**Kick-off: VTOL fixed-wing mapping drone**

Our survey crews map quarries, farms and road corridors where there is no runway. They need a fixed-wing mapping drone that takes off and lands vertically on rough ground, yet covers ground like an aeroplane in between. We plan 1,500 a year. It is a premium product: endurance and reliability come before unit cost, but tooling must suit that volume.

Targets:

- Payload up to 1.25 kg, carried at up to 3 g. Crews change it in the field without tools.
- First payload: our mapping camera, 0.67 kg with its mount, looking straight down in cruise. Its body is 100 x 74 x 38 mm with M3 holes at 80 x 56 mm; the lens is 62 mm across and 42 mm long.
- Take-off mass 4.62 kg with that camera.
- 0.98 h in the air on one charge, at 200 W in cruise and about 18 m/s.
- Span no more than 1.25 m, so that it lies across our survey cars.
- Supply 30.8 V nominal, to suit our chargers. Every battery pack must stay under the 100 Wh limit for cabin baggage.
- The loss of one pack must not bring the craft down.
- After a total loss of propulsion it must come down at less than 7 m/s.
- It stands on ground that slopes by 10 degrees, and survives a set-down at three times its weight.
- IP53, and years of outdoor sun.
- It warns of obstacles ahead, logs a satellite position for each exposure, and keeps a two-way link to the pilot.

The layout, materials, processes and suppliers are open. Please come back with a layout, the load cases behind it, and an honest list of what falls short.

# The design

Axes: x along the span, y toward the back, z from tail to nose.

**1. What the flight asks for**

Cruise needs 200 W x 0.98 h = 196 Wh. With packs under 100 Wh that means two, of 99 Wh each, which also gives the second source. The worst loads come with full payload. I estimate 5.09 kg with the camera, so 5.09 - 0.67 + 1.25 = 5.67 kg, or 56 N. At 3 g that is 167 N. The payload alone pulls 37 N out of the belly.

**2. Two propellers that never tilt**

- Separate lift rotors with a pusher usually need three more drives. Motor and controller weigh 184 g for half the lift, so about 92 g for a quarter: 4 x 92 = 368 g, or 7% of the take-off mass, would ride along idle in cruise.
- Tilting rotors need two more powered joints in the thrust path.
- A tailsitter needs neither. It stands nose up, and the whole craft pitches over.

Only two propellers, two elevons and their drives move in flight. The elevons must also steer the hover, so they lie in the propellers' wash: each disc covers x 136 to 480, each elevon x 131 to 546. The price is a tall craft that catches wind on landing. The flight board therefore stops both propellers at touchdown, as soon as the range finder in the tail bumper reads under 0.15 m and the accelerometer feels a foot strike. On a 10 degree slope the first foot strikes up to 0.67 m to the side of the finder, which then reads up to 0.67 x tan 10 degrees + 0.02 = 0.14 m. Tests must set a wind limit for landing.

**3. A one-piece wing**

The span limit leaves room for a wing without a field joint. Wing and body offer about 0.5 m2. At 18 m/s and 5.09 kg the lift coefficient is 50 N / (198 Pa x 0.5 m2) = 0.5, which is moderate.

Two 14 x 12 mm carbon tubes meet on one bent aluminium joiner, 11.9 mm with a 2.1 mm wall, whose single bend sets dihedral and sweep. At 3 g half the lift, 83 N, acts about 0.24 m out: 20 N m / 136 mm3 = 147 MPa, against about 275 MPa yield. The joiner is anodised to part it from the carbon.

**4. Standing on three points**

The wingtips bend toward the belly and carry a leg each; a fin behind the body is the third foot. The feet stand 1.2 m apart. The body leans back 4 degrees so that the motors stand upright. The legs then take about 60% of the weight and the fin 40%.

- Leg: 50 N at 3 g puts 20 N across the rod. Over 190 mm that is 3.8 N m, and 155 MPa in the 7 x 5 mm carbon tube.
- Fin: 67 N at 340 mm is 23 N m. The tongue is 4.3 x 29.7 mm at its mouth, so 36 MPa in glass-filled nylon.

The legs are push fits on O-rings and the fin snaps in, so both can be replaced in the field.

**5. Thrust, torque and heat**

Each propeller is 344 mm across, which leaves about 30 mm to the body. Each gives 34 N at most: 68 / 56 = 1.2 times the full weight.

| Per motor | Needs | Has |
|---|---|---|
| Full thrust | 0.70 N m | 0.9 N m peak |
| Hover, full payload | 0.57 N m | 0.55 N m rated |

The needs come from ideal disc power at an assumed efficiency of 60%, and 9,500 rpm at full thrust. Hover at full payload is slightly over the rating, so it must stay short: a heat test must set the time, or the motor must grow. At 420 rpm/V, 0.9 N m takes 40 A, and the controller bears 50 A. The propeller sits directly on the bell of an outrunner; a gearbox would only add mass. A slotted aluminium collar holds the motor and cools the controller. Metal cups take the collar's screws, so no screw clamps the plastic nacelle.

**6. Elevons that tolerate a bending wing**

Each elevon has 0.06 m2 and a mean chord of 0.145 m. With a hinge coefficient of 0.35 at full throw, 198 Pa x 0.06 x 0.145 x 0.35 = 0.6 N m. In hover at full thrust the wash gives 34 N / 0.093 m2 = 366 Pa, and so up to 1.1 N m. The servo gives 0.6 N m rated and 1.8 N m peak, so full throw in that wash must stay short. Arm and horn are both 24 mm, so the ratio is 1 to 1 over 35 degrees each way.

A flexible strip hinge would be simpler, but it ties the elevon to the wing along its whole length. I use a shoulder screw inboard, which sets 0.15 mm of end play at each face, and a ball pin outboard, which floats and tilts.

**7. Skins for 1,500 a year**

Glass-epoxy sandwich would be lighter and stiffer, but every shell would be laid up by hand. Injection tools for half a wing are too large for this volume. I thermoform ASA, which stands sunlight unpainted, to 0.9 mm on wing and body and 0.7 mm on elevons and fin. About 1 m2 of skin x 0.9 mm x 1,070 kg/m3 weighs 1 kg. In wing and body, flat 2 mm ASA ribs locate by tabs and slots, so the bonding jig stays simple. The wing's ribs slide on the spar, because plastic swells more than carbon. Wet glass tape backs the leading-edge seams.

**8. A payload that is its own door**

Camera, dampers and contact pad all sit on one belly cover. It hooks in at the rear and locks with a quarter turn at the front. At 3 g the heaviest payload, with its centre 44 mm ahead of the lens, pulls the hook with about 17 N and the lock with 20 N. Screws would need a tool; two latches would leave one more to forget. A forgotten lock could drop the payload, so a sealed micro switch at the lock keeps the motors off until it is closed. The flight board heeds it only before take-off, so that a broken switch can't stop the motors in flight. A steel cam runs up a ramp, draws the cover onto foam and presses the switch in about the last 10 degrees of its turn. Sixteen spring pins meet the pad at half of their 3 mm stroke.

**9. Packs, boards and leads in the nose**

The packs lie side by side as far forward as the nose allows, for balance. They share a flame-retardant PC-ABS cradle with both boards, and the whole unit is tested on the bench before it slides in on two rails, still without the packs. Ideal diodes join the packs, so a dead one can't drain the other. A shunt brake takes what the motors return.

Radar, satellite receiver, antenna, radio and airspeed sensor are bought modules on one aluminium bracket, which is also their heat sink. The camera's exposure signal runs to the receiver. In the wing the motor looms run ahead of the spar and the servo leads behind it, through grommets in a rib without windows. The compass sits in the tail, far from the packs.

**10. Coming down without power**

A bought 3 m2 parachute with its own cell sits behind the packs. With a drag coefficient of 0.8, the full craft sinks at the root of 2 x 56 / (1.225 x 0.8 x 3) = 6.2 m/s. Its bridle pulls on two aluminium anchors threaded on the spar.

**Making**

- Thermoformed and routed ASA: body shells, doublers, wing, elevon and fin skins, flush panels.
- Die-cut ASA plate: ribs, bulkheads, rails. The elevons' middle and tip ribs are laser-cut.
- Injection-moulded: ASA wingtips, tip ribs, nacelles, nose, payload and servo covers, hatch, leg sockets; PA6-GF30 propellers, tail block, fin root, knob; the PC-ABS cradle; a TPU tail bumper.
- Turned: collars, feet, plugs, pivots, hatch post.
- Laser-cut metal: horns, servo trays, lock, anchors, camera carrier, nose bracket.

**Assembly**

1. Bond the lock's switch to its bulkhead, then root ribs, bulkheads, rails, joiner, spars and tail block.
2. Add wing ribs and rear spars, then doublers, tapes and skins.
3. Add tip ribs, wingtips, legs, elevons and servos.
4. Bond on the nacelles; screw in the tested drive units.
5. Fit the payload, and set the lock's keeper against it from the open nose.
6. Slide in the cradle; add nose cover, parachute with its lid, front panel, bumper, compass, rear panel, packs, hatch and fin.

For service, the panels peel off their tape, and the drive units, cradle and elevons come out whole.

**Check against the brief**

- Payload 1.25 kg at 3 g: to be tested. Tool-free change: met.
- Camera: it fits, met, from y -50 to 30 between skins at -57 and 55. Straight down: missed, as it stands square to the body and tilts with the body's pitch in cruise, by about 0.5 / 0.06 per degree = 8 degrees. Its carrier must lean by as much the other way, which takes depth in the bay: 93 mm between the dampers x tan 8 degrees = 13 mm. The lens's opening and seal must follow.
- Mass 4.62 kg: missed, at an estimated 5.09 kg. This is partly the price of ASA skins. Do you accept it, or shall we work out hand-laid sandwich skins? To reach 4.62 kg they must save 0.47 kg of about 1 kg.
- 0.98 h: missed for a whole flight. 198 Wh / 200 W covers cruise alone; two minutes of hover at 1,000 W take 33 Wh and leave about 49 minutes, without reserve. With that hover, 0.98 h takes 33 + 0.95 x 200 = 223 Wh: do you accept the shorter flight, or a third pack? Its 0.53 kg would need a longer nose and stronger motors, as hover at full payload is over their rating already.
- 200 W at 18 m/s: to be tested.
- Span: met, at about 1,220 mm.
- 30.8 V and under 100 Wh: met, with 99 Wh.
- Loss of one pack: not shown, to be tested; the other must then feed the whole hover. Its XT60 plug would carry 35 A, and 70 A at full thrust, against 30 A and 60 A peak, so it needs a larger plug.
- Descent: 6.2 m/s by estimate, to be tested. Not shown from a low hover: a fall of 2.5 m already reaches 7 m/s, and the parachute needs height to open. Once tests give that height, do you accept the gap?
- 10 degree slope: met. It tips at about 28 degrees, with its centre of mass on the body's mid-plane.
- Rough ground: not shown. The bumper hangs only about 10 mm above the plane of the feet, so a larger stone can lift a foot; legs and fin foot must reach lower.
- Set-down at 3 g: to be tested; on level ground rod and tongue have margin on paper, against roughly 1,000 and 100 MPa. Across a 10 degree slope, 67 N x sin 10 degrees x 340 mm / 92 mm3 adds 43 MPa to the tongue, and one leg may strike alone: tongue, rod and socket must be worked out for that.
- IP53: to be tested. The payload seal may lift at mid-side in cruise, and the pushrod hoods are open at the rear. If they leak, the cover needs a stiffer rim and the pushrods a bellows.
- Sun: to be tested.
- Obstacle warning, position log and link: fitted, to be tested.
- 1,500 a year: processes suit it; not costed.

One weak spot is outside the targets: stability. The centre of mass lies 17 mm ahead of the neutral point, 4% of the mean chord of 412 mm. With 1.25 kg at the lens only about 1% is left. That is too little, so the payload guide sets a rule: above 0.85 kg, a payload carries its centre at least 44 mm ahead of the lens. At 1.25 kg this moves the craft's centre by 1.25 x 44 / 5.67 = 10 mm, which leaves about 3% by estimate. A payload of 0.85 kg at the lens leaves as much: its 0.18 kg over the camera's move the centre back by 0.18 x 125 / 5.27 = 4 mm, from 17 to 13 mm.

**Open points**

The model that follows has none of these changes yet.

- They hold up its release: wind limit for landing, lean of the camera, hover time at full payload, pack plugs, ground clearance, set-down on a slope.
- They wait for your answer: mass, flight time and descent from a low hover.

design.py (build123d, millimetres) builds the pieces and their assembly, and ends with product, the parts list, where each made piece names the folder of its shop programs. Its other words: bodies: what moves as one, the first standing still; joins: how the copies of a body hold; joints: a tree, each at 0 in the pose drawn; stops: copies that meet at the end of a range; loops: pins that close a linkage; cables: drawn only; order: each copy with the way it comes from, and how far; show: about six seconds of the product at work; yearly: how many are made in a year; spec: the ratings, loads, sizes and flows of such a product; drives: what moves each axis; tools: tool points with their payload; balances: it walks, flies, swims or balances. Part 1 of 4:

FILE: design.py
"""Tailsitter mapping drone: a blended flying wing with two propellers and two elevons.

Craft coordinates: X along the span, Y toward the back, Z from under the tail bumper to the nose."""
import math
from bisect import bisect
from functools import cache

from build123d import *

# ---- Body and wing ----
BODY_ROWS = [  # z, half width, belly, back
    (-45, 30, 6, 9), (0, 62, 1, 17), (20, 75, -6, 20), (82, 98, -24, 30), (150, 112, -39, 40), (212, 118, -49, 47), (296, 121, -57, 55), (380, 121, -60, 60), (440, 118, -61, 62),
    (500, 113, -61, 62), (540, 108, -60, 60), (575, 102, -57, 56), (632, 80, -47, 43), (660, 60, -37, 30), (677, 38, -25, 17), (685, 20, -15, 7), (688, 0, -4, -4)]
SHOULDERS, SHOULDER_FADE = [(0, 1), (290, 1), (430, 3), (520, 3), (590, 2), (660, 1), (700, 1)], (90, 135)  # z, squareness of the back (1 is an ellipse); x over which it runs out
LEADING_EDGE = [(0, 488), (186, 488), (271, 485), (346, 480), (422, 472), (516, 460), (566, 452)]  # x, z
TRAILING_EDGE = [(0, -40), (30, -27), (63, 5), (82, 26), (101, 44), (128, 56), (184, 60), (278, 67), (353, 78), (427, 95), (484, 120), (522, 147), (541, 171), (548, 183), (566, 205)]
AEROFOIL = [(-1, -7, 0), (0, 0, 0), (0.04, 0.28, 0.2), (0.15, 0.7, 0.62), (0.3, 0.95, 0.95), (0.42, 1, 1), (0.7, 0.68, 0.62), (1, 0.23, 0)]  # share of the way to the hinge, thickness squared, camber
THICKEST = 0.42
ROOT_X, CHORD_Y, HINGE_Z, PANEL_SPAN = 129, 3, 232, 419
ROOT_THICK, TIP_THICK, CAMBER = 31, 22, 3
DIHEDRAL, INCIDENCE, LEAN = 2, 1, 4
ROOT_FILLET, FILLET_FROM, FILLET_TO, EDGE_WEDGE = 0.72, 50, 160, 0.3
BODY_STATIONS = [0, 11, 23, 35, 47, 59, 70, 81, 90, 98, 105, 111, 116, 120, 124, 128, 132, 136, 141, 147, 154, 163, 174, 189, 208]
WING_STATIONS = [230, 255, 285, 315, 345, 375, 405, 432, 456, 478, 497, 513, 526, 536, 544, 550, 556, 562]
SKIN, THIN_SKIN, DOUBLER, BOND, PLATE = 0.9, 0.7, 0.8, 0.15, 2
UNDER_SKIN, UNDER_DOUBLER = SKIN + BOND, SKIN + DOUBLER + 2 * BOND
SEAM, DRAFT, LEAST_DRAFT, REACH = 0.6, 1, 0.65, 200
NOSE_Z, TAIL_Z = 575, 82
TAPE_DEEP, TAPE_T = 13, 0.16  # glass tape inside the leading edges
JOINT_TAIL_X, JOINT_FRONT, LAP = 93, (160, 488), 8  # the wing skins meet the body shells on this line
WING_END_X, ELEVON_ROOT_X, SHROUD_ROOT, SHROUD_TIP = 547, 128, 6.3, 4.5

# ---- Hatches ----
GAP, LEDGE, PANEL = 1.5, 5, 1
FRONT_W, FRONT_Z, FRONT_R = 142, (431, 503), 9
BAY_W, BAY_Z, BAY_R, BAY_CHAMFER = 180, (226.5, 416.5), 20, 28
TONGUE_W, TONGUE_Z, TONGUE_R, TAB_W, TAB_Z = 55, 440.5, 6, 19, 214
REAR_W, REAR_Z, REAR_R, PRY_NOTCH = 161, 213, 7, (3.2, 6)
HATCH_PLAN, HATCH_R, HATCH_LAP = [(86, 509), (84.5, 592), (72.5, 621.5)], 7, 4.5  # x, z of the opening
LID_W, LID_Z, LID_R, BUTTON_Z = 180, (416, 504), 12, 396
SEAL_W, SEAL_T, SEAL_GAP, LENS_SEAL_T, LENS_SQUEEZE = 4, 1.5, 1.05, 10, 2  # soft foam, squeezed by 25 to 30%
COVER, RIM_W, FIELD_STEP, LOCK_PAD_Z = 1.3, 10, 0.8, 385  # the rim stands a panel's thickness proud; COVER is the depth of the inner face
REBATE, REBATE_X = (2.5, 0.35), (62, 70)  # along the cover's rear and front edges: width, depth; how far out
LENS_Z, LENS_HOLE, SHROUD_Y = 296.5, 74, -38
KNOB_Y, KNOB_Z, KNOB_STEM, KNOB_FLATS, KNOB_HIGH = -62.5, 426, 8, 5, 9
KNOB_SKIRT = [(-10, 10), (20, 10), (20, -8), (2, -23), (-10, -8)]
KNOB_GRIP, KNOB_DOT = [(-4, 9), (4, 9), (3.5, -4), (1.5, -19), (-1.5, -19), (-3.5, -4)], (12, -9.5)
LOCK_BOSS, LOCK_DEEP, CAM_SEAT, CAM_REACH, CAM_W, STOP, STOP_AT, STEM_PLAY = 16.5, 6.7, 7, 21.5, 12, (10, 3), 7, 0.3
WAVE_OD, WAVE_ID, WAVE_T, WAVE_HIGH = 12.6, 10, 0.2, 0.8
HOOK_Z, HOOK_Y, HOOK_W, HOOK_STEM, PAD_T, FRAME_Y, FRAME_T = (208, 219.5), (-43.8, -40.4), 9.2, 3.6, 2.5, -32, 0.8
HOOK_REST_Y, HOOK_REST_PLAY = -48.1, 0.2  # the hook's shoulder reaches out to the doubler's outer face
BRACE_Z, BRACE_END, SIDE_RIB_Y, CROSS_RIB = (232, 314), (3, 421), -24, (79, 404)  # the braces leave the hook's ribs, meet the side ribs, and end in the lock's boss; x, z
KEEPER, KEEPER_T, KEEPER_RAMP, KEEPER_SCREW = [(26, -40), (26, -55), (19, -57.9), (8, -58.6)], 3, (7, 14, 0.9), (21, -45.5)  # ramp: from x, to x, rise
SWITCH, SWITCH_X, SWITCH_LEVER = (13.3, 7, 5.3), 3, 2.4  # lock switch: length, height, width; its middle; height of the pressed lever

# ---- Structure
ROOT_RIB_X, BULKHEAD_Z, TAB, TAB_PLAY, SLOT, RIB_TAB = 91.5, {"tail": TAIL_Z - PLATE, "rear": 211, "spar": 441, "bay": 503}, 20, 0.2, 3.05, 4
RIB_X = {"inner": 218, "servo": 288, "motor": 328, "outer": 440}
SPAR_D, SPAR_BORE, SPAR_Y, SPAR_Z, SPAR_SWEEP, SPAR_FROM, SPAR_L = 14, 12, 4.5, 428, 2.4, 8, 546
JOINER_D, JOINER_WALL, JOINER_LEG, JOINER_R, LEAD_IN = 11.9, 2.1, 76, 60, 0.5  # tube 15/32 x 0.083 inch
ANCHOR_X, ANCHOR_T, ANCHOR_EYE, ANCHOR_TAB, EYE_D, EYE_RIM = 76, 3, (40, 429), (24, 10), 8, 4.5  # the bridle's hard points; eye: y, z; tab: y, width
REAR_SPAR_Z, HINGE_RIB_X, HINGE_RIB_Z = 14, -3.5, (-105, 21)
DOUBLER_NOSE_X, DOUBLER_TOP_Z, NOSE_SPIGOT, TAIL_STRAP, BACK_WINDOW_W = 95, 470, 8, (12, 22), 164
CABLE_HOLE, PLUG_WAY, POWER_WAY, SERVO_WAY = 8, (10, 18, 2), 24, -26  # a way passes an XT60 plug; ways run so far ahead of the spar
DRIVE_LOOM, SERVO_LEAD, PHASE_LEAD = 6, 3, 2.4
ROOT_POWER_HOLE, ROOT_SERVO_HOLE, POWER_HOLE, SIGNAL_Y = (-18, 420), (-18, 398), (66, -33), -33
BRIDGE_Y, BRIDGE_W, WEB_H = -8.5, 24, 14
NOSE_WALL, NOSE_LIP, NOSE_SCREW_Z, NOSE_SHELF, PITOT = 1.5, 1, 591, 1.6, (4, 9, 1.5)  # the wall is half a wave at 60 GHz; pitot: nipple's diameter and length, bore

# ---- Battery bay and avionics
PACK, PACK_R, PACK_X, PACK_Z, PACK_PLAY, PACK_DATA_X = (69, 55, 108), 6, 38.7, 566, 0.3, 14  # as far forward as the nose has room, for balance
FLOOR_Y, FLOOR, CRADLE_WALL, CRADLE_HIGH, CRADLE_X, CRADLE_Z = -20, 1.5, 1.6, 24, 84.5, (444, 598)
SCREW_X, CRADLE_SCREW_Z, RAIL_X, RAIL_END, RAIL_TABS = 80, (520, 560), 75, 568, (478, 538)
BOARD_T, BOARD_LIFT, BOSS_D, PILOT, BOARD_PILOT = 1.6, 6.5, 6.5, 2.4, 7
POWER_BOARD, POWER_Z, FLIGHT_BOARD, FLIGHT_Z, BOARD_EDGE = (144, 78), 537, (92, 48), 472, 4.5
DRIVE_PLUG_X, DRIVE_PLUG_Z, PAYLOAD_PLUG_X, SOCKET_Z, XT60, XT60_H = 55, 494, 33, 505, (16, 8.2), 16
BOARD_Y, RAIL_Y = FLOOR_Y - FLOOR - BOARD_LIFT, FLOOR_Y - FLOOR - PLATE
HATCH_POST_D, HATCH_POST_L, HATCH_POST_THREAD, HATCH_POST_DRILL, HATCH_POST_CHAMFER, WELL_D, WELL_FLOOR = 7, 41.5, 12, 15, 0.4, 42, 2.2
HATCH_POST_Y, HATCH_DRAW = FLOOR_Y + CRADLE_HIGH, 0.5  # the post ends short of the unstrained hatch, which the thumb screw draws down to it
HOLD_RIB, HOLD_GAP, WELL_WASHER, RETAINER = 19.5, 0.4, (9, 4, 1), (9, 3.9, 0.5)  # washers: diameter, bore, thickness
CAMERA, CAMERA_HOLES, CARRIER_Y, DAMPER = (100, 74, 38), (80, 56), -10, 10
DAMPER_AT, CONTACT_Z, CONTACT_PITCH, CONTACT_H, PIN_OUT = [(x, z) for x in (-62, 62) for z in (252, 345)], 378, 54, 6, 1.5  # the spring pins stand at half of their stroke
LENS_D, LENS_L, LENS_RING, GLASS_D, MOUNT_D, MOUNT_L = 62, 42, 47, 28, 42, 6
BRACKET_T, BRACKET_Y, BRACKET_Z, BRACKET_W, BRACKET_SCREW_Z = 1.5, -26, (578, 625), 100, (586, 612)  # y of the foot's underside; z of its end and of the upright
BRACKET_TOP = [(BRACKET_W / 2, -16), (62, -10), (62, 18), (34, 36)]  # x, y
MODULES = {"Radar": (60, 36, 16), "GNSS antenna": (44, 32, 30), "GNSS receiver": (44, 44, 12), "Radio": (44, 44, 12)}
MODULE_PITCH, MODULE_THREAD, RADAR_Y, ANTENNA_Y, FOOT_MODULE_AT, AIRSPEED, AIRSPEED_AT = 36, 5.5, -17, 19, (25.5, 600), (20, 22, 10), (44, 2)
COMPASS, RANGER, RANGER_X = (28, 20, 8), (8, 12), 37  # range finder: diameter, length
CHUTE_W, CHUTE_Z, CHUTE_TOP, CHUTE_LEAD_AT = 150, (444, 498), 55, (-52, 456)

# ---- Drive units, from the nacelle's mouth ----
DRIVE_AT, PROP_ANGLE = (308, 8, 518), {1: -15, -1: 22}
NACELLE_ROWS = [(0, 23.7, -23.7, 23.7), (24, 23.3, -23.3, 23.3), (45, 22.9, -22.9, 22.4), (66, 22, -22.3, 20.8), (84, 20, -21, 17), (96, 17.5, -19, 9), (105, 13.5, -16, 2), (111, 9, -12, -3)]  # depth, half width, belly, back
NACELLE_STATIONS = [0, 8, 16, 24, 34, 45, 56, 66, 76, 84, 91, 98, 105, 111]
NACELLE_WALL, NACELLE_FILLET, WINDOW_W, WINDOW_H, CABLE_NOTCH = 2.1, 7, 27, 20.5, (24, 14)
COLLAR_D, COLLAR_TAPER, COLLAR_L, COLLAR_FLANGE_D, COLLAR_FLANGE, COLLAR_BORE, COLLAR_TOP, COLLAR_CHAMFER = 42.4, 0.7, 21, 47, 1.5, 32, 3, 0.5  # it widens to its flange, and seats in the nacelle's drafted bore
SLOTS, SLOT_W, SLOT_PITCH, SLOT_R = 7, 1.5, 3.6, 17.2
COLLAR_SCREW_Z, COLLAR_SCREW_R, COLLAR_SCREW_ANGLES, CUP_D, CUP_T = -16, 23.5, (-148, -32, 32, 148), 7.9, 2.2
MOTOR_HOLES_D, SHAFT_HOLE, LEAD_HOLE, LEAD_R, ESC_D, ESC_PITCH, ESC_THREAD, ESC_DRILL = 25, 9, 7.5, 11.2, 41, 37, 5, 8
ESC_H, LEAD_BORE, PLUG_IN, PLUG_OUT = 7, 5.5, 7, 9
MOTOR_D, BELL_Z, BELL_TOP, MOTOR_H, SEAT_D, STATOR_D, STACK_Z = 47, (6.5, 21.5), 29, 33, 18, 40.6, (8, 20)
MOTOR_FOOT, MOTOR_SHAFT, BEARING_D, BEARING_W, BEARING_Z = 5.6, 5, 11, 5, (2, 17)
BLADE_ROWS = [(0, 11, 0, 4.2), (8, 11, 8, 4.2), (16, 15, 34, 4.2), (28, 24, 38, 4), (44, 31, 31, 3.6), (65, 32, 23, 3.1), (90, 29, 17, 2.6), (120, 23, 12.5, 2.1), (150, 15, 10, 1.6), (166, 10, 9, 1.3), (172, 5, 9, 1.1)]  # radius, chord, pitch angle, thickness
BLADE_RISE, BLADE_EDGE, BLADE_STATIONS = 1.5, 0.85, [7, 11, 16, 22, 29, 37, 46, 56, 67, 79, 92, 106, 120, 134, 148, 158, 165, 169, 172]
HUB_D, HUB_H, HUB_BORE, HUB_SCREW_PITCH, HUB_SEAT = 20, 9, 4.03, 12, 7

# ---- Elevons and their drive, from the root of the hinge line ----
ELEVON_X, ELEVON_THROW = (1.8, 417), 35
ELEVON_NOSE = [(-5, 13.5), (2, 11.6), (12, 9.3), (25, 7.8), (42, 7.2), (420, 5.2)]  # x, radius
ELEVON_STATIONS = [-4, 2, 9, 17, 27, 40, 58, 82, 112, 145, 180, 215, 250, 282, 311, 337, 359, 378, 391, 401, 408, 414, 418, 422]
ELEVON_RIB_X, HORN_X, HORN_BASE = {"root": 3, "middle": 280, "tip": 413}, 138, 22
TUBE_D, TUBE_L, PIN_D, SHOULDER_L, END_PLAY = 6, 402, 4, 5, 0.15
PIVOT_HUB_D, PIVOT_HUB_L, PIVOT_SOCKET, PIVOT_CHAMFER = 8, 19, 10, 0.3
PIN_L, PIN_TIP, PIN_NECK, PIN_FLANK, PIN_CHAMFER, PIN_COLLAR, SHANK_D = 24, 1.2, 3, 20, 0.4, (6.5, 1.5), 3.9  # from the ball's centre; collar: diameter, length
BUSH_D, BUSH_L, OUTER_BUSH_L, BUSH_FLANGE, BUSH_T = 5.5, 4, 6, 9.5, 0.75
SERVO_AT, SERVO, SERVO_AXIS, SERVO_LUG_X, LUG_OUT, ARM = (132, 3.5, 95), (34, 12, 33), 9, -17, 4, 24
BALL_D, BALL_W, LINK_L, ROD_D, ROD_L = 4.8, 5, 17, 2.5, 80
SERVO_HATCH_X, SERVO_HATCH_Z, SERVO_LAP = (223, 282), (303, 365), 5
HOOD_X, HOOD_END, HOOD_ROWS = 270.5, 304, [(17, 19, 368), (42, 15.5, 343)]  # y, width, front

# ---- Wingtips, legs, tail ----
BAND_W, SPIGOT_L, SPIGOT_WALL, EAR_Z, TIP_WALL = 12, 7, 1.2, 201, 1.1
SPIGOT_Z, OUTER_SPIGOT_Z = (250, 440), (270, 410)
TIP_POCKETS = [(218.5, 3, 4, 9), (212.5, 6.5, 8, 10), (11.5, 11.5, 7, 10), (-8.5, 6, 5.5, 9), (-16, 6.5, 5, 6.5), (-22.5, 4, 4, 3.5)]  # ahead of the hinge, length, width, depth
BEND_X, BEND_R = 467.5, 28
WINGTIP_ROWS = [  # along the bend's tangent: leading edge, trailing edge, thickness
    (-42, 456, 229, 22), (-26, 453, 231, 21.6), (-18, 450, 237, 21), (-10, 442, 243, 20), (0, 429, 243, 19), (12, 412, 238, 17.5), (25, 393, 229, 16.5), (38, 372, 218, 15.5), (52, 349, 206, 15), (67, 324, 194, 14.5),
    (80, 302, 181, 14), (91, 283, 170, 14), (101, 265, 160, 14), (107, 253, 154, 14), (111, 241, 150, 14), (114, 226, 147, 14)]
WINGTIP_STATIONS = [-40, -34, -28, -23, -18, -13, -8, -2, 4, 10, 16, 23, 31, 41, 53, 65, 77, 88, 96, 102, 106, 108.5, 111, 113]
LEG_AT, LEG_SPLAY, LEG_D, LEG_BORE, LEG_OUT, LEG_IN, FOOT_L, FOOT_STEM, FOOT_CHAMFER = (BEND_X, -151, -73), 19.5, 7, 5, 194, 52, 6, 10, 0.4
SOCKET_ROWS = [(0, 10.4, -5.2, 5.2), (9, 15, -9, 10), (21, 16, -15, 19), (34, 16.4, -21.5, 29)]  # height, width, outer edge, inner edge
SOCKET_WALL, SLEEVE, SLEEVE_D, SLEEVE_RIB, SLEEVE_TOP, LEG_VENT = 1.5, 11.7, 10.4, 4, 56, 3
CHEEK_OVAL, CHEEK_Y, CHEEK_W, CHEEK_GAP = (5.65, 13.5), -0.6, 13.5, 7  # half axes of the room between the wingtip's skins, and its middle
LEG_SEAT, SEAT_DRILL, SEAT_DEEP = 7.14, 6.9, LEG_IN - 0.25  # reamed 9/32 inch
PLUG_D, PLUG_L, GROOVE_D, GROOVE_W, O_RING = 6.9, 6, 4.6, 2, (4.5, 1.5)
BUMPER_TOP, BUMPER_CORNER, BUMPER_DOME, BUMPER_SCREW, BUMPER_SEAT, BUMPER_PILOT = (39, 19), (63, 6), (95, 19, 25), (22, 8), 16.5, 8.5
HEEL, HEEL_Y, HEEL_Z = (24, 13), 13, 2  # the bumper's swell under the fin: half width and half depth; its middle; its end
FIN_ROWS = [(8, 152, 13), (100, 141, 11), (200, 134, 8.5), (300, 130, 6), (340, 129, 5), (362, 126, 4.4), (378, 119, 4), (395, 108, 3.8), (404, 94, 3.6)]  # y, leading edge, thickness
FIN_NOSE_R, FIN_FOOT_Y, FIN_TOE = 1.8, 362, [(372, 17), (384, 28), (396, 47), (404, 68)]
FIN_STATIONS = [10, 40, 75, 110, 145, 185, 220, 255, 290, 320, 342, 356, 366, 375, 383, 390, 396, 400, 403.5]
FIN_TRUSS, TRUSS_BAR, SHOE_Y, SHOE_H, SHOE_T = [(27, 24), (47, 140), (FIN_FOOT_Y, 30)], 2.2, (346, 378), 10, 3.4
TONGUE_T, FIN_TONGUE_Z, TONGUE_PLAY, FIN_SLOT = 3.6, (47, 76), 0.2, (6, (45, 78))
BLOCK_Y, FLANGE_Y, BLOCK_W, BLOCK_WALL, SHEATH_WALL = (-11, 21.5), (-19.3, 25.7), 60, 2, 2.6
KEEL_X, KEEL_T, KEEL_Z = 4.6, 3, 30  # the block's two keels: middle, thickness, rear end
BARB, SNAP_ARM = 0.8, (24, 3)  # arm: length, thickness

CAP_HEAD = {2: (3.8, 2, 1.5), 2.5: (4.5, 2.5, 2), 3: (5.5, 3, 2.5), 4: (7, 4, 3)}  # diameter, height, key
CLEARANCE = {2: 2.4, 2.5: 2.9, 3: 3.4, 4: 4.5}
INSERT_D, INSERT_L, INSERT_HOLE = 4, 6, 3.9
NUT_BASE, NUT_H, WASHER = (14, 7, 0.8), 4, (7, 3.2, 0.5)  # anchor nut; washer: ISO 7089 M3
BUTTON_BARREL, BUTTON_HEAD, BUTTON_HEAD_H, BUTTON_CAP, BUTTON_TRAVEL, BUTTON_THREAD_L, BUTTON_DEPTH, BUTTON_NUT, BUTTON_PANEL = 12, 14, 1.5, 9, 1.5, 12, 18, 14, 2  # panel push button 12 mm

SIDES, BELLY, BACK = (1, -1), -1, 1
LOW = (Align.CENTER, Align.CENTER, Align.MIN)
HIGH = (Align.CENTER, Align.CENTER, Align.MAX)


def tan(degrees):
    return math.tan(math.radians(degrees))


def curve(rows, column=1):
    """A smooth function through a column of a table, that never overshoots it and runs on straight."""
    xs, ys = [r[0] for r in rows], [r[column] for r in rows]
    rates = [(d - c) / (b - a) for a, b, c, d in zip(xs, xs[1:], ys, ys[1:])]
    slopes = [rates[0], *(2 * p * q / (p + q) if p * q > 0 else 0 for p, q in zip(rates, rates[1:])), rates[-1]]

    def at(x):
        if not xs[0] < x < xs[-1]:
            k = 0 if x <= xs[0] else -1
            return ys[k] + slopes[k] * (x - xs[k])
        k = bisect(xs, x) - 1
        h = xs[k + 1] - xs[k]
        t = (x - xs[k]) / h
        return (1 + 2 * t) * (1 - t) ** 2 * ys[k] + t * (1 - t) ** 2 * h * slopes[k] + t * t * (3 - 2 * t) * ys[k + 1] + t * t * (t - 1) * h * slopes[k + 1]
    return at


def larger(a, b, blend):
    """The larger of two values, with a fillet where they come within blend of each other."""
    return max(a, b) + max(blend - abs(a - b), 0) ** 3 / (6 * blend * blend)


def ramp(x, start, end):
    t = min(max((x - start) / (end - start), 0), 1)
    return t * t * (3 - 2 * t)


def root(square):
    return math.copysign(math.sqrt(abs(square)), square)


def crossing(f, inside, outside):
    """Where f changes sign between two values."""
    for _ in range(40):
        middle = (inside + outside) / 2
        inside, outside = (middle, outside) if (f(middle) > 0) == (f(inside) > 0) else (inside, middle)
    return inside


def wedge(half, distance, edge, slope=EDGE_WEDGE):
    """A half thickness that is brought down to a thin edge."""
    return -larger(-half, -edge - slope * distance, min(0.2 * abs(distance), 6) + 0.01)


class Skin:
    """A streamlined body, lofted through chordwise sections at stations along X. Each runs along Z from front(x) to back(x); section(x, z) gives its middle and its half thickness along Y."""

    def __init__(self, stations, section, front, back, points=32, steepest=10, land=0.55):
        self.stations, self.section, self.front, self.back, self.points, self.steepest, self.land = stations, section, front, back, points, steepest, land

    def spot(self, x, share, side):
        z = self.front(x) + (self.back(x) - self.front(x)) * (1 - math.cos(2.4 * share)) / (1 - math.cos(2.4))
        middle, half = self.section(x, z)
        return Vector(x, middle + (math.copysign(half, side * share) if share else 0), z)

    @cache
    def profile(self, x, side, depth):
        """One side of a section, depth under the surface, from the leading edge back."""
        points = []
        for share in (k / self.points for k in range(self.points + 1)):
            out = Vector(side, 0, 0).cross(self.spot(x, min(share + 0.004, 1), side) - self.spot(x, share - 0.004, side)).normalized()
            sweep = (self.spot(x + 0.5, share, side) - self.spot(x - 0.5, share, side)).dot(out)
            points.append(self.spot(x, share, side) - out * depth * math.hypot(1, min(abs(sweep), self.steepest)))
        points[-1] = self.spot(x, 1, side) - Vector(0, side * depth * math.hypot(1, min(abs(sweep), self.steepest)), 0)  # the trailing edge is cut square
        for k in range(1, 6):  # the inside of a sharp nose fills up
            points[k] = Vector(x, points[0].Y + side * max(side * (points[k].Y - points[0].Y), 0.12 * k), min(points[k].Z, points[k - 1].Z - 0.03 * k)) if depth > 0 else points[k]
        return points

    def surface(self, x, z, side):
        middle, half = self.section(x, z)
        return middle + side * max(half, 0)

    @staticmethod
    def spline(points, side, way):
        ends = [Vector(0, side * abs(points[1].Y - points[0].Y), 0), points[-1] - points[-2]]
        return Edge.make_spline(points[::way], [end * way for end in ends[::way]], parameters=list(range(len(points))), scale=False)

    @cache
    def shell(self, side, outer, inner):
        """The layer of one side between two depths. An outside layer ends in a small trimmed land at the leading edge."""
        def section(x):
            a, b = self.profile(x, side, outer), self.profile(x, side, inner)
            face, nose = self.spline(a, side, 1), [b[0], a[0]]
            if outer == 0:
                corner = self.spot(x, self.land / self.points, side)
                face, nose = Edge.make_spline([corner, *a[1:]], parameters=[self.land, *range(1, len(a))]), [b[0], Vector(x, a[0].Y, corner.Z), corner]
            return Wire([face, Edge.make_line(a[-1], b[-1]), self.spline(b, side, -1), *(Edge.make_line(*ends) for ends in zip(nose, nose[1:]))])
        return Solid.make_loft([section(x) for x in self.stations])

    @cache
    def solid(self, depth=0):
        """All that lies deeper than depth."""
        def kept_apart(x, side):
            points = self.profile(x, side, depth)
            middles = [self.section(x, p.Z)[0] for p in points]
            return [Vector(x, m + side * larger(side * (p.Y - m), 0.2, 0.6), p.Z) if depth > 0 and k > self.points / 2 else p for k, (p, m) in enumerate(zip(points, middles))]
        pairs = [(kept_apart(x, BELLY), kept_apart(x, BACK)) for x in self.stations]
        return Solid.make_loft([Wire([self.spline(a, BELLY, -1), self.spline(b, BACK, 1), Edge.make_line(b[-1], a[-1])]) for a, b in pairs])


# ======== The outer form ========
leading_edge, trailing_edge, fullness, arch = curve(LEADING_EDGE), curve(TRAILING_EDGE), curve(AEROFOIL), curve(AEROFOIL, 2)
body_width2 = curve([(z, w * w) for z, w, belly, back in BODY_ROWS])
body_flatness = curve([(z, (back - belly) / 2 / w) for z, w, belly, back in BODY_ROWS[:-2]])
body_middle = curve([(z, (belly + back) / 2) for z, w, belly, back in BODY_ROWS])


def camber_line(z, share):
    return (z - HINGE_Z) * tan(INCIDENCE) + CAMBER * arch(min(max(share, 0), 1))


def airframe_section(x, z):
    """The elliptic body, blended into the wing."""
    x = abs(x)
    share, edge = (leading_edge(x) - z) / (leading_edge(x) - HINGE_Z), SKIN + 0.1
    half = (ROOT_THICK + (TIP_THICK - ROOT_THICK) * (x - ROOT_X) / PANEL_SPAN) / 2
    wing = half ** 2 * fullness(share) if share < 1 else (edge + (half * root(fullness(1)) - edge) * (z - trailing_edge(x)) / (HINGE_Z - trailing_edge(x))) ** 2
    depth2 = body_flatness(z) ** 2 * body_width2(z)
    both = root(larger(depth2 - (body_flatness(z) * x) ** 2, wing, ROOT_FILLET * max(depth2, 1)))
    outboard = ramp(x, FILLET_FROM, FILLET_TO)
    return body_middle(z) * (1 - outboard) + (CHORD_Y + (x - ROOT_X) * tan(DIHEDRAL) + camber_line(z, share)) * outboard, wedge(both, z - trailing_edge(x), edge)


squareness = curve(SHOULDERS)


def body_section(x, z):
    """The airframe's section, with square shoulders over the battery bay."""
    (middle, half), crown = airframe_section(x, z), max(airframe_section(0, z)[1], 1)
    share = min(max(half / crown, 0), 1)
    rise = crown * (1 - share - (1 - share) ** squareness(z)) * (1 - ramp(abs(x), *SHOULDER_FADE))
    return middle + rise / 2, half + rise / 2


@cache
def airframe_front(x):
    return crossing(lambda z: airframe_section(x, z)[1], HINGE_Z, BODY_ROWS[-1][0] + 1)


elevon_nose = curve(ELEVON_NOSE)


def elevon_back(x):
    return trailing_edge(x + ROOT_X) - HINGE_Z


def elevon_section(x, z):
    """A round nose about the hinge line, and flat flanks."""
    radius, edge = elevon_nose(x), THIN_SKIN + 0.1
    return 0, root(radius ** 2 - z ** 2) if z > 0 else radius + (edge - radius) * z / elevon_back(x)


wingtip_front, wingtip_back, wingtip_thick = (curve(WINGTIP_ROWS, k) for k in (1, 2, 3))


def wingtip_section(x, z):
    """The aerofoil carried round a quarter bend, seen square to the middle of the bend. It flattens toward the leg."""
    def height(offset):
        radius = BEND_R + offset
        return (math.sqrt(radius ** 2 - x ** 2) if abs(x) < radius / math.sqrt(2) else radius * math.sqrt(2) - abs(x)) - BEND_R * math.sqrt(2)
    share, flat, edge = (wingtip_front(x) - z) / (wingtip_front(x) - min(wingtip_back(x), HINGE_Z)), ramp(x, 0, 70), TIP_WALL + 0.1
    half = wingtip_thick(x) / 2 * root((1 - flat) * fullness(share) + flat * fullness(min(share, THICKEST)))
    half = wedge(wedge(half, z - wingtip_back(x), edge), WINGTIP_STATIONS[-1] + 1 - x, edge, 0.7)
    middle = camber_line(z, share) * (1 - ramp(x, -8, 50))
    return (height(middle + half) + height(middle - half)) / 2, (height(middle + half) - height(middle - half)) / 2


fin_front, fin_thick = curve(FIN_ROWS), curve(FIN_ROWS, 2)


def fin_section(y, z):
    share, edge = max(fin_front(y) - z, 0) / (fin_front(y) - fin_back(y)), THIN_SKIN + 0.25
    nose = root(FIN_NOSE_R ** 2 - max(FIN_NOSE_R - fin_front(y) + z, 0) ** 2)
    half = nose + max(fin_thick(y) / 2 - FIN_NOSE_R, 0) * fullness(min(share, THICKEST)) ** 0.7
    return 0, wedge(half, z - fin_back(y), edge)


blade_chord, blade_angle, blade_thick = (curve(BLADE_ROWS, k) for k in (1, 2, 3))


def blade_width(r):
    return blade_chord(r) * math.cos(math.radians(blade_angle(r)))


def blade_section(r, z):
    share = THICKEST - z / blade_width(r)
    half = blade_thick(r) / 2 * root(fullness(min(share, THICKEST)))
    half += (BLADE_EDGE / 2 - half) * max((share - THICKEST) / (1 - THICKEST), 0) ** 2
    return z * tan(blade_angle(r)) + (BLADE_RISE + 0.1 * blade_chord(r) * share * (1 - share)) * ramp(r, 8, 34), half / math.cos(math.radians(blade_angle(r)))


BODY = Skin([-x for x in BODY_STATIONS[:0:-1]] + BODY_STATIONS, body_section, airframe_front, lambda x: trailing_edge(abs(x)))
WING = Skin([-x for x in BODY_STATIONS[3:0:-1]] + BODY_STATIONS + WING_STATIONS, airframe_section, airframe_front, lambda x: trailing_edge(abs(x)))
ELEVON = Skin(ELEVON_STATIONS, elevon_section, elevon_nose, elevon_back)
WINGTIP = Skin(WINGTIP_STATIONS, wingtip_section, wingtip_front, wingtip_back, 24, 1.2, 0.8)
BLADE = Skin(BLADE_STATIONS, blade_section, lambda r: THICKEST * blade_width(r), lambda r: (THICKEST - 1) * blade_width(r), 12)


# ======== Frames: side 1 is the right wing, -1 the left ========
def wing_frame(side):
    return Pos(side * ROOT_X, CHORD_Y, HINGE_Z) * Rot(0, 0, side * DIHEDRAL)


def elevon_frame(side):
    return wing_frame(side) * Rot(-INCIDENCE, 0, 0)


def wingtip_frame(side):
    return wing_frame(side) * Pos(side * BEND_X, 0, -HINGE_Z) * Rot(0, 0, -side * 45)


def leg_frame(side):
    return wing_frame(side) * Pos(side * LEG_AT[0], *LEG_AT[1:]) * Rot(-LEG_SPLAY, 0, 0)


def drive_frame(side):
    return Pos(side * DRIVE_AT[0], *DRIVE_AT[1:]) * Rot(LEAN, 0, 0)


def button_frame():
    """Square to the crown of the back."""
    y, ahead = (BODY.surface(0, z, BACK) for z in (BUTTON_Z, BUTTON_Z + 1))
    return on_back(0, y, BUTTON_Z) * Rot(-math.degrees(math.atan(ahead - y)), 0, 0)


def spar_way(side):
    return Vector(side, tan(DIHEDRAL), -tan(SPAR_SWEEP)).normalized()


def spar_at(x):
    """y and z of the spar's axis."""
    return SPAR_Y + x * tan(DIHEDRAL), SPAR_Z - x * tan(SPAR_SWEEP)


def facing(at, way):
    """A place whose Z points along way."""
    return Plane(at, z_dir=way).location


def on_belly(x, y, z):
    """A place whose Z points out of the belly, and whose Y points to the nose."""
    return Pos(x, y, z) * Rot(90, 0, 0)


def on_back(x, y, z):
    return Pos(x, y, z) * Rot(-90, 0, 0)


CLEAR = LEG_D / 2 - (Rot(-LEAN, 0, 0) * leg_frame(1) * Pos(0, 0, LEG_D / 2 - LEG_OUT)).position.Z
STAND = Pos(0, 0, CLEAR) * Rot(-LEAN, 0, 0)  # on the ground the craft leans back, and its motors stand upright
fin_back = curve([(FIN_ROWS[0][0], 1), (FIN_FOOT_Y - 20, (FIN_FOOT_Y - 20) * tan(LEAN) - CLEAR + 0.4), (FIN_FOOT_Y, FIN_FOOT_Y * tan(LEAN) - CLEAR + 0.2), *FIN_TOE])
FIN = Skin(FIN_STATIONS, fin_section, fin_front, fin_back, 24, 1, 0.7)
FIN_FRAME = Rot(0, 0, 90)


# ======== Plans, seen from the belly: x across, z up ========
def joint_x(z):
    return JOINT_TAIL_X + (z - TAIL_Z) * (JOINT_FRONT[0] - JOINT_TAIL_X) / (JOINT_FRONT[1] - TAIL_Z)


def both_sides(points):
    return points + [(-x, z) for x, z in points[::-1] if x]


def outline(points, radius=0):
    """A polygon that faces up, whichever way its points run."""
    area = sum(a[0] * b[1] - b[0] * a[1] for a, b in zip(points, points[1:] + points[:1]))
    with BuildSketch() as plan:
        Polygon(*points[::1 if area > 0 else -1], align=None)
        if radius:
            fillet(plan.vertices(), radius)
    return plan.sketch


def window(width, span, radius, inset=0):
    with BuildSketch() as plan:
        with Locations((0, sum(span) / 2)):
            RectangleRounded(width - 2 * inset, span[1] - span[0] - 2 * inset, max(radius - inset, 2))
    return plan.sketch


def bay_plan(inset):
    x, (low, high), cut = BAY_W / 2 - inset, BAY_Z, BAY_CHAMFER - 0.6 * inset
    with BuildSketch() as plan:
        add(outline(both_sides([(x - cut, low + inset), (x, low + inset + cut), (x, high - inset)])))
        fillet(plan.vertices().group_by(Axis.Y)[-1], BAY_R - inset)
        fillet([v for v in plan.vertices() if v.Y < LENS_Z], 6)
    return plan.sketch


def tongue_plan(inset):
    return window(TONGUE_W, (LOCK_PAD_Z, TONGUE_Z), TONGUE_R, inset)


def tab_plan(inset):
    return window(TAB_W, (TAB_Z, BAY_Z[0] + 2 * RIM_W), 2, inset)


def hatch_plan(grown):
    with BuildSketch() as plan:
        add(outline(both_sides(HATCH_PLAN), HATCH_R))
        if grown:
            offset(amount=grown)
    return plan.sketch


def trimmed(shell, plan):
    with BuildPart() as part:
        add(shell)
        extrude(Plane.XZ * plan, amount=REACH, both=True, mode=Mode.INTERSECT)
    return part.part


def cut_at(solid, plane):
    """The section of a solid, as a sketch in that plane's coordinates."""
    face = max(solid.intersect(plane * Face.make_rect(8 * REACH, 8 * REACH)).faces(), key=lambda f: f.area)
    face = plane.to_local_coords(face)
    return face if face.normal_at().Z > 0 else -face


def left(part):
    return mirror(part, Plane.YZ)


def peg(tip_d, length):
    """Sizes of a cone that stands on its tip and widens by the draft."""
    return tip_d / 2, tip_d / 2 + length * tan(LEAST_DRAFT), length


def cored(mouth_d, depth):
    """Sizes of a cored hole, that narrows from its mouth by the draft."""
    return mouth_d / 2, mouth_d / 2 - depth * tan(LEAST_DRAFT), depth


def cored_to_wall(places, mouth_d, depth, wall):
    """Holes that end on the inner face of the body's wall."""
    with BuildPart() as holes:
        with Locations(*places):
            Cone(*cored(mouth_d, depth), align=LOW)
        add(BODY.solid(wall), mode=Mode.INTERSECT)
    return holes.part


# ======== Shells ========
def body_plan():
    top = JOINT_FRONT[1] + 20
    return outline(both_sides([(JOINT_TAIL_X, TAIL_Z), (joint_x(top), top), (joint_x(top), NOSE_Z)]))


@cache
def make_right_belly_shell():
    with BuildSketch() as plan:
        add(body_plan())
        add([window(FRONT_W, FRONT_Z, FRONT_R), bay_plan(0), tongue_plan(0), window(TAB_W, (TAIL_Z, LENS_Z), 2), window(REAR_W, (0, REAR_Z), REAR_R)], mode=Mode.SUBTRACT)
        with Locations((SEAM / 2, 0)):
            Rectangle(REACH, 4 * REACH, align=(Align.MIN, Align.MIN), mode=Mode.INTERSECT)
    return trimmed(BODY.shell(BELLY, 0, SKIN), plan.sketch)


def make_left_belly_shell():
    return left(make_right_belly_shell())


def button_hole():
    return Pos(0, BUTTON_Z) * Circle(BUTTON_BARREL / 2 + 0.15, mode=Mode.PRIVATE)


def make_back_shell():
    with BuildSketch() as plan:
        add(body_plan())
        add([hatch_plan(0), window(LID_W, LID_Z, LID_R), button_hole()], mode=Mode.SUBTRACT)  # for packs, parachute and power button
    return trimmed(BODY.shell(BACK, 0, SKIN), plan.sketch)


def doubler_plan(rear_w):
    """An inner skin that laps under the joints of the shells, gives the hatches their ledges, and the nose cover its spigot"""
    (strap_x, strap_z), low, neck_x, neck_z = TAIL_STRAP, TAIL_Z - LAP, ROOT_X + HINGE_RIB_X - 1.5, HINGE_Z + HINGE_RIB_Z[1] + 2
    with BuildSketch() as plan:
        add(outline(both_sides([(strap_x, strap_z), (strap_x, low), (joint_x(low) + LAP, low), (neck_x, neck_z - 30), (neck_x, neck_z), (joint_x(neck_z + 8) + LAP, neck_z + 8),
                                (joint_x(DOUBLER_TOP_Z) + LAP, DOUBLER_TOP_Z), (DOUBLER_NOSE_X + 20, DOUBLER_TOP_Z), (DOUBLER_NOSE_X, DOUBLER_TOP_Z + 20), (DOUBLER_NOSE_X, NOSE_Z + NOSE_SPIGOT)]), 3))
        add(window(rear_w, (TAIL_Z, REAR_Z - LEDGE), REAR_R, LEDGE), mode=Mode.SUBTRACT)
    return plan.sketch


def fin_slot():
    return window(*FIN_SLOT, 2)


def bay_opening(inset, hook_z):
    """Inside the payload cover's ledge, with the way for its hook."""
    return bay_plan(LEDGE + inset) + tongue_plan(LEDGE + inset) + window(HOOK_W + 1.6 - 2 * inset, (hook_z, LENS_Z), 0)


def make_belly_doubler():
    with BuildSketch() as plan:
        add(doubler_plan(REAR_W))
        add([window(FRONT_W, (BULKHEAD_Z["spar"] + PLATE, FRONT_Z[1]), FRONT_R, LEDGE), bay_opening(0, TAB_Z)], mode=Mode.SUBTRACT)
    return trimmed(BODY.shell(BELLY, UNDER_SKIN, UNDER_SKIN + DOUBLER), plan.sketch)


def make_back_doubler():
    with BuildSketch() as plan:
        add(doubler_plan(BACK_WINDOW_W))
        add([hatch_plan(0), window(LID_W, LID_Z, LID_R, LEDGE), window(BAY_W, (BAY_Z[0], BUTTON_Z - BUTTON_NUT), BAY_R, LEDGE), button_hole(), fin_slot()], mode=Mode.SUBTRACT)
    return trimmed(BODY.shell(BACK, UNDER_SKIN, UNDER_SKIN + DOUBLER), plan.sketch)


def bumper_plan(grown):
    (top_x, top_z), (corner_x, corner_z) = BUMPER_TOP, BUMPER_CORNER
    far = (2 * corner_x - top_x, 2 * corner_z - top_z + grown)
    return outline(both_sides([(far[0], -REACH), far, (top_x, top_z + grown)]))


def cable_notch():
    """Room for the drive's plug, under the nacelle"""
    with BuildSketch() as plan:
        with Locations((DRIVE_AT[0], leading_edge(DRIVE_AT[0]))):
            RectangleRounded(CABLE_NOTCH[0], 2 * CABLE_NOTCH[1], 3)
    return plan.sketch


@cache
def wing_skin(side):
    """With its half of the tail."""
    top = JOINT_FRONT[1] + 20
    with BuildSketch() as plan:
        add(outline([(SEAM / 2, 0), (ELEVON_ROOT_X, 0), (ELEVON_ROOT_X, HINGE_Z + SHROUD_ROOT), (WING_END_X, HINGE_Z + SHROUD_TIP), (WING_END_X, top), (joint_x(top) + BOND, top), (JOINT_TAIL_X + BOND, TAIL_Z - BOND), (SEAM / 2, TAIL_Z - BOND)]))
        add(bumper_plan(SEAM), mode=Mode.SUBTRACT)
        add(cable_notch(), mode=Mode.SUBTRACT)
        if side == BACK:
            add(fin_slot(), mode=Mode.SUBTRACT)
            with Locations((sum(SERVO_HATCH_X) / 2, 0)):
                add(window(SERVO_HATCH_X[1] - SERVO_HATCH_X[0], SERVO_HATCH_Z, 5), mode=Mode.SUBTRACT)
    return trimmed(WING.shell(side, 0, SKIN), plan.sketch)


def make_right_wing_belly_skin():
    return wing_skin(BELLY)


def make_left_wing_belly_skin():
    return left(wing_skin(BELLY))


def make_right_wing_back_skin():
    return wing_skin(BACK)


def make_left_wing_back_skin():
    return left(wing_skin(BACK))


def seam_tape(skin, wall, plan):
    """Laid wet inside a leading edge, it laps both skins"""
    with BuildPart() as tape:
        add(trimmed(skin.solid(wall + 0.01), plan))
        add(skin.solid(wall + 0.01 + TAPE_T), mode=Mode.SUBTRACT)
    return tape.part


@cache
def make_right_wing_tape():
    """Wider at the nacelle, where it runs on behind the notch."""
    (x, _, _), half = DRIVE_AT, CABLE_NOTCH[0]
    ends = (JOINT_FRONT[0] + LAP + 2, WING_END_X - SPIGOT_L)
    rear = [(k, leading_edge(k) - TAPE_DEEP - CABLE_NOTCH[1] * (abs(k - x) <= half)) for k in (ends[0], x - 2 * half, x - half, x + half, x + 2 * half, RIB_X["outer"], ends[1])]
    return seam_tape(WING, SKIN, outline(rear + [(k, NOSE_Z) for k in ends[::-1]]) - cable_notch())


def make_left_wing_tape():
    return left(make_right_wing_tape())


@cache
def make_right_body_tape():
    """It carries the wing's tape on along the side of the body, to the nose cover."""
    end, rear, front = JOINT_FRONT[0] + LAP + 2, JOINT_FRONT[1] - TAPE_DEEP, NOSE_Z - 1
    return seam_tape(BODY, SKIN, outline([(end, rear), (DOUBLER_NOSE_X + 25, rear), (DOUBLER_NOSE_X + 14, rear + 25), (DOUBLER_NOSE_X + 3, front), (end, front)]))


def make_left_body_tape():
    return left(make_right_body_tape())

NOSE_SCREWS, SHELF_Y = [(side * SCREW_X, NOSE_SCREW_Z) for side in SIDES], FLOOR_Y + NOSE_SHELF + 0.2
PITOT_AT = (0, BODY_ROWS[-1][2], BODY_ROWS[-1][0] - PITOT[1])


def nose_form():
    with BuildPart() as form:
        add(BODY.solid(SKIN - NOSE_LIP))
        with Locations((0, 0, NOSE_Z + SEAL_GAP)):
            Box(2 * REACH, REACH, REACH, align=LOW, mode=Mode.INTERSECT)
    return form.part


def nose_room():
    """What the nose cover's core fills: less two shelves for its screws, and the nipple of the pitot tube"""
    with BuildPart() as room:
        for depth, start, length in ((SKIN, NOSE_Z, NOSE_SPIGOT + 1), (SKIN - NOSE_LIP + NOSE_WALL, NOSE_Z + 1, REACH)):  # over the spigot, and ahead of it
            with BuildPart():
                add(BODY.solid(depth))
                with Locations((0, 0, start)):
                    Box(2 * REACH, REACH, length, align=LOW, mode=Mode.INTERSECT)
        with BuildSketch(Plane.XY.offset(NOSE_Z + NOSE_SPIGOT + 1.5)):
            with Locations(*[(side * (RAIL_X + 1 + 15), SHELF_Y - NOSE_SHELF / 2) for side in SIDES]):
                Rectangle(30, NOSE_SHELF - 0.1)
        extrude(amount=50, taper=-LEAST_DRAFT, mode=Mode.SUBTRACT)
        with Locations(PITOT_AT):
            Cone(*peg(PITOT[0], PITOT[1]), align=LOW, mode=Mode.SUBTRACT)
    return room.part


def make_nose_cover():
    """The radome. It slips over the doublers' spigot, and is screwed to the cradle's floor through the battery hatch. The hole in its tip is the pitot port"""
    with BuildPart() as cover:
        add(nose_form())
        add(nose_room(), mode=Mode.SUBTRACT)
        extrude(Plane.XZ * hatch_plan(0), amount=-REACH, mode=Mode.SUBTRACT)
        with Locations(*[on_back(x, SHELF_Y, z) for x, z in NOSE_SCREWS]):
            Cylinder(CLEARANCE[3] / 2, 3 * NOSE_SHELF, mode=Mode.SUBTRACT)
        with Locations(PITOT_AT):
            Cylinder(PITOT[2] / 2, 3 * PITOT[1], mode=Mode.SUBTRACT)
    return cover.part


def make_nose_seal():
    """A foam strip in the seam, on the doublers' spigot"""
    with BuildPart() as seal:
        with BuildSketch():
            add(cut_at(BODY.solid(), Plane.XY.offset(NOSE_Z)))
            add(cut_at(BODY.solid(UNDER_SKIN), Plane.XY.offset(NOSE_Z)), mode=Mode.SUBTRACT)
            Rectangle(2 * HATCH_PLAN[0][0] - 2, REACH, align=(Align.CENTER, Align.MIN), mode=Mode.SUBTRACT)
        extrude(amount=SEAL_T)
    return seal.part


# ======== Panels: these three lie on double-sided sealing tape, which holds their rims all round and peels off for service ========
def make_front_panel():
    """Covers the boards' plugs."""
    with BuildSketch() as plan:
        add(window(FRONT_W, FRONT_Z, FRONT_R, GAP))
        add(tongue_plan(-GAP / 2), mode=Mode.SUBTRACT)
        fillet([v for v in plan.vertices().group_by(Axis.Y)[0] if abs(v.X) < TONGUE_W], 1.9)
    return trimmed(BODY.shell(BELLY, 0, SKIN), plan.sketch)


def make_rear_panel():
    """Covers the compass; it is lifted at its notch."""
    with BuildSketch() as plan:
        add(window(REAR_W, (TAIL_Z - GAP / 2, REAR_Z), REAR_R, GAP))
        with Locations((0, REAR_Z - GAP)):
            SlotOverall(2 * PRY_NOTCH[1], PRY_NOTCH[0], rotation=90, mode=Mode.SUBTRACT)
    return trimmed(BODY.shell(BELLY, 0, SKIN), plan.sketch)


def make_parachute_lid():
    """The ejector peels it off its tape"""
    return trimmed(BODY.shell(BACK, 0, SKIN), window(LID_W, LID_Z, LID_R, GAP / 2))


KNOB_FRAME = on_belly(0, KNOB_Y, KNOB_Z)
DAMPER_Y, PAD_Y = CARRIER_Y - DAMPER, BRIDGE_Y - 2 * CONTACT_H - PIN_OUT
MODULE_HOLES, CONTACT_HOLES = ([(side * pitch / 2, 0) for side in SIDES] for pitch in (MODULE_PITCH, CONTACT_PITCH))
COVER_POSTS = [*((x, DAMPER_Y, z) for x, z in DAMPER_AT), *((x, PAD_Y, CONTACT_Z) for x, _ in CONTACT_HOLES)]


def cover_plan():
    return bay_plan(GAP) + tongue_plan(GAP) + tab_plan(GAP + 0.3)


def cover_rib(start, end, top):
    """From x, z to x, z; it thickens from its top at y toward the cover."""
    run = Vector(end) - Vector(start)
    with BuildPart() as rib:
        with BuildSketch(Plane.XZ.offset(-top)):
            with Locations(Vector(start) + run / 2):
                Rectangle(run.length, FRAME_T, rotation=math.degrees(math.atan2(run.Y, run.X)))
        extrude(amount=30, taper=-LEAST_DRAFT)
    return rib.part


def make_payload_cover():
    """Hooks into the rear bulkhead with its tab. Four posts carry the camera's dampers, and two the contact pad, so that no spring pin bears on the camera.
    Braces lead the load of all six round the lens to the hook and the lock. Nose up, the hook's shoulder stands on the doubler's edge, and keeps the pad in line with the pins."""
    with BuildSketch() as ledge:
        Rectangle(2 * REACH, 6 * REACH)
        add(bay_opening(0.6, TAB_Z), mode=Mode.SUBTRACT)
    with BuildSketch() as field:
        add(bay_plan(GAP + RIM_W))
        add(window(TONGUE_W - 2 * GAP, (LOCK_PAD_Z, TONGUE_Z), 0), mode=Mode.SUBTRACT)
    with BuildSketch() as rebates:
        for z, x, middle in zip((BAY_Z[0] + GAP, BAY_Z[1] - GAP), REBATE_X, (TAB_W - 2 * GAP - 0.6, TONGUE_W - 2 * GAP)):
            with Locations((0, z)):
                Rectangle(2 * x, 2 * REBATE[0])
                Rectangle(middle, 2 * REBATE[0], mode=Mode.SUBTRACT)
    (x, low), (_, high) = DAMPER_AT[:2]
    hook_x, knee, boss_y = HOOK_W / 2 - FRAME_T, (-x, BRACE_Z[1]), KNOB_Y + LOCK_DEEP
    with BuildPart() as inside:
        for start, end, top in (((hook_x, HOOK_Z[1] - 1), (hook_x, low), FRAME_Y), ((hook_x, BRACE_Z[0]), knee, FRAME_Y), (knee, BRACE_END, FRAME_Y), ((-x, low), (-x, high), SIDE_RIB_Y)):
            for side in SIDES:
                add(cover_rib((side * start[0], start[1]), (side * end[0], end[1]), top))
        add(cover_rib((-CROSS_RIB[0], CROSS_RIB[1]), CROSS_RIB, FRAME_Y))
        with BuildSketch(Plane.YZ):  # the braces slope down to pass under the cam
            add(outline([(FRAME_Y, CROSS_RIB[1] + 2), (boss_y - 0.2, KNOB_Z - LOCK_BOSS / 2), (boss_y - 0.2, KNOB_Z), (FRAME_Y, KNOB_Z)]))
        extrude(amount=TONGUE_W / 2, both=True, mode=Mode.SUBTRACT)
        with Locations(*[on_belly(*at) for at in COVER_POSTS]):
            Cone(*peg(BOSS_D + 0.5, 45), align=LOW)
        with Locations(on_belly(0, SHROUD_Y, LENS_Z)):
            Cone(*peg(LENS_HOLE + 1.6, 25), align=LOW)
        with BuildSketch(Plane.XZ.offset(-FRAME_Y)):  # ribs from post to post
            with Locations((0, (low + high) / 2)):
                Rectangle(FRAME_T - 2 * x, high - low + FRAME_T)
                Rectangle(-FRAME_T - 2 * x, high - low - FRAME_T, mode=Mode.SUBTRACT)
            with Locations(*[(x, high) for x, _ in CONTACT_HOLES]):
                Rectangle(FRAME_T, CONTACT_Z - high - BOSS_D / 2 + 0.5, align=(Align.CENTER, Align.MIN))
        extrude(amount=30, taper=-LEAST_DRAFT)
        with BuildSketch(Plane(KNOB_FRAME).offset(-CAM_SEAT - PLATE)):  # the cam's two stops
            with Locations((-(CAM_W + STOP[0]) / 2, STOP_AT), Pos(STOP_AT, -(CAM_W + STOP[0]) / 2) * Rot(0, 0, 90)):
                Rectangle(*STOP)
        extrude(amount=10, taper=-LEAST_DRAFT)
        with BuildSketch(Plane.XZ.offset(-HOOK_Y[1])):  # the hook's stem, and two ribs that lead its moment to the posts
            with Locations((0, HOOK_Z[1])):
                Rectangle(HOOK_W, HOOK_STEM - 0.2, align=(Align.CENTER, Align.MAX))
                with GridLocations(HOOK_W - 2 * FRAME_T, 0, 2, 1):
                    Rectangle(FRAME_T, low - HOOK_Z[1], align=(Align.CENTER, Align.MIN))
        extrude(amount=16, taper=-LEAST_DRAFT)
        add(BODY.solid(-PANEL / 10), mode=Mode.INTERSECT)
        with Locations((0, sum(HOOK_Y) / 2, sum(HOOK_Z) / 2 - 0.5)):
            Box(HOOK_W - 1, HOOK_Y[1] - HOOK_Y[0], HOOK_Z[1] - HOOK_Z[0] - 1)
        with BuildSketch(Plane.XZ.offset(-HOOK_REST_Y)):  # the hook's shoulder
            with Locations((0, TAB_Z + HOOK_REST_PLAY)):
                Rectangle(HOOK_W - 1.5, HOOK_STEM, align=(Align.CENTER, Align.MIN))
        extrude(amount=HOOK_REST_Y - sum(HOOK_Y) / 2, taper=-LEAST_DRAFT)
    with BuildPart() as cover:
        add(trimmed(BODY.shell(BELLY, -PANEL, COVER), cover_plan()))
        add(trimmed(BODY.shell(BELLY, 0, PAD_T), ledge.sketch), mode=Mode.SUBTRACT)
        add(trimmed(BODY.shell(BELLY, -2 * PANEL, FIELD_STEP - PANEL), field.sketch), mode=Mode.SUBTRACT)
        add(trimmed(BODY.shell(BELLY, -2 * PANEL, REBATE[1] - PANEL), rebates.sketch), mode=Mode.SUBTRACT)
        add(trimmed(BODY.shell(BELLY, COVER / 2, PAD_T), tongue_plan(LEDGE + 0.8)))  # pad under the lock
        add(inside.part)
        with Locations(KNOB_FRAME * Pos(0, 0, -LOCK_DEEP)):
            Cone(*peg(LOCK_BOSS, LOCK_DEEP - 0.05), align=LOW)
            Cylinder((KNOB_STEM + STEM_PLAY) / 2, LOCK_DEEP, align=LOW, mode=Mode.SUBTRACT)
            Cylinder(WAVE_OD / 2 + 0.2, LOCK_DEEP - CAM_SEAT + WAVE_HIGH, align=LOW, mode=Mode.SUBTRACT)
        with Locations(on_belly(0, SHROUD_Y, LENS_Z)):
            Cone(*peg(LENS_HOLE - 0.6, 30), align=LOW, mode=Mode.SUBTRACT)
        add(cored_to_wall([on_belly(*at) for at in COVER_POSTS], INSERT_HOLE, 45, COVER + 0.1), mode=Mode.SUBTRACT)
    return cover.part


def make_payload_seal():
    """Foam tape round the doubler's ledge, and behind the hook's stem"""
    with BuildSketch() as plan:
        add([cover_plan(), window(TAB_W - 2 * GAP - 0.6, (REAR_Z - GAP / 2, LENS_Z), 0)])
        add(bay_opening(0, HOOK_Z[1] - HOOK_STEM + 0.4), mode=Mode.SUBTRACT)
    return trimmed(BODY.shell(BELLY, UNDER_SKIN - SEAL_T, UNDER_SKIN), plan.sketch)


def make_payload_knob():
    skirt, stem = 2, CAM_SEAT + PLATE - 0.1
    with BuildPart() as knob:
        extrude(outline(KNOB_SKIRT, 7), amount=skirt)
        grip = outline(KNOB_GRIP, 1.2)
        loft([Pos(0, 0, skirt) * grip, Pos(0, 0, KNOB_HIGH) * outline([(0.45 * x, 0.8 * y) for x, y in KNOB_GRIP], 0.5)])
        with Locations((*KNOB_DOT, skirt)):
            Hole(1.5, 0.6)
        with Locations(Rot(180, 0, 0)):
            Cone(*cored(KNOB_STEM, CAM_SEAT), align=LOW)
        with BuildSketch(Plane.XY.offset(-CAM_SEAT)):  # two flats drive the cam
            Circle(cored(KNOB_STEM, CAM_SEAT)[1])
            Rectangle(KNOB_FLATS, KNOB_STEM, mode=Mode.INTERSECT)
        extrude(amount=CAM_SEAT - stem)
        with Locations((0, 0, -stem)):
            Cone(*cored(PILOT + 0.1, stem + 5), align=LOW, mode=Mode.SUBTRACT)
        with BuildSketch():  # cored out
            with Locations((0, 6.2)):
                SlotOverall(4.4, 2.6)
            with Locations((0, -8.6)):
                SlotOverall(7.6, 2.8, rotation=90)
        extrude(amount=5, taper=7, mode=Mode.SUBTRACT)
    return knob.part


def make_wave_washer():
    """Three waves, at their working height"""
    def rim(d):
        rise, turns = (WAVE_HIGH - WAVE_T) / 2, [math.radians(10 * k) for k in range(36)]
        return Edge.make_spline([(d / 2 * math.cos(a), d / 2 * math.sin(a), rise + rise * math.cos(3 * a)) for a in turns], periodic=True)
    with BuildPart() as washer:
        extrude(Face.make_surface_from_curves(rim(WAVE_ID), rim(WAVE_OD)), amount=WAVE_T, dir=(0, 0, 1))
    return washer.part


def make_lock_cam():
    """A quarter turn swings it behind the keeper"""
    with BuildPart() as cam:
        with BuildSketch():
            Circle(7.5)
            with Locations((0, CAM_REACH / 2)):
                RectangleRounded(CAM_W, CAM_REACH, 4)
            with BuildSketch(mode=Mode.SUBTRACT):
                Circle((KNOB_STEM + STEM_PLAY) / 2)
                Rectangle(KNOB_FLATS + STEM_PLAY, KNOB_STEM + 1, mode=Mode.INTERSECT)
        extrude(amount=PLATE)
    return cam.part


KEEPER_SCREWS = [(side * KEEPER_SCREW[0], KEEPER_SCREW[1]) for side in SIDES]


def make_lock_keeper():
    """A stirrup over the cam, which runs up its ramp and draws the cover onto its ledge. It is set in its slots against the closed lock, from the open nose"""
    (start, end, rise), seat, stop = KEEPER_RAMP, KNOB_Y + CAM_SEAT, -CAM_W / 2 - 0.6
    with BuildPart() as keeper:
        with BuildSketch():
            add(outline(both_sides(KEEPER)))
            add(outline([(stop, seat), (start, seat), (end, seat - rise), (end + 1.5, seat - rise), (end + 1.5, 0), (stop, 0)]), mode=Mode.SUBTRACT)
            with Locations(*KEEPER_SCREWS):
                SlotOverall(CLEARANCE[3] + 1.2, CLEARANCE[3], rotation=90, mode=Mode.SUBTRACT)
        extrude(amount=KEEPER_T)
    return keeper.part


SWITCH_AT = (SWITCH_X, KNOB_Y + CAM_SEAT + PLATE + 0.05, BULKHEAD_Z["spar"] + PLATE)
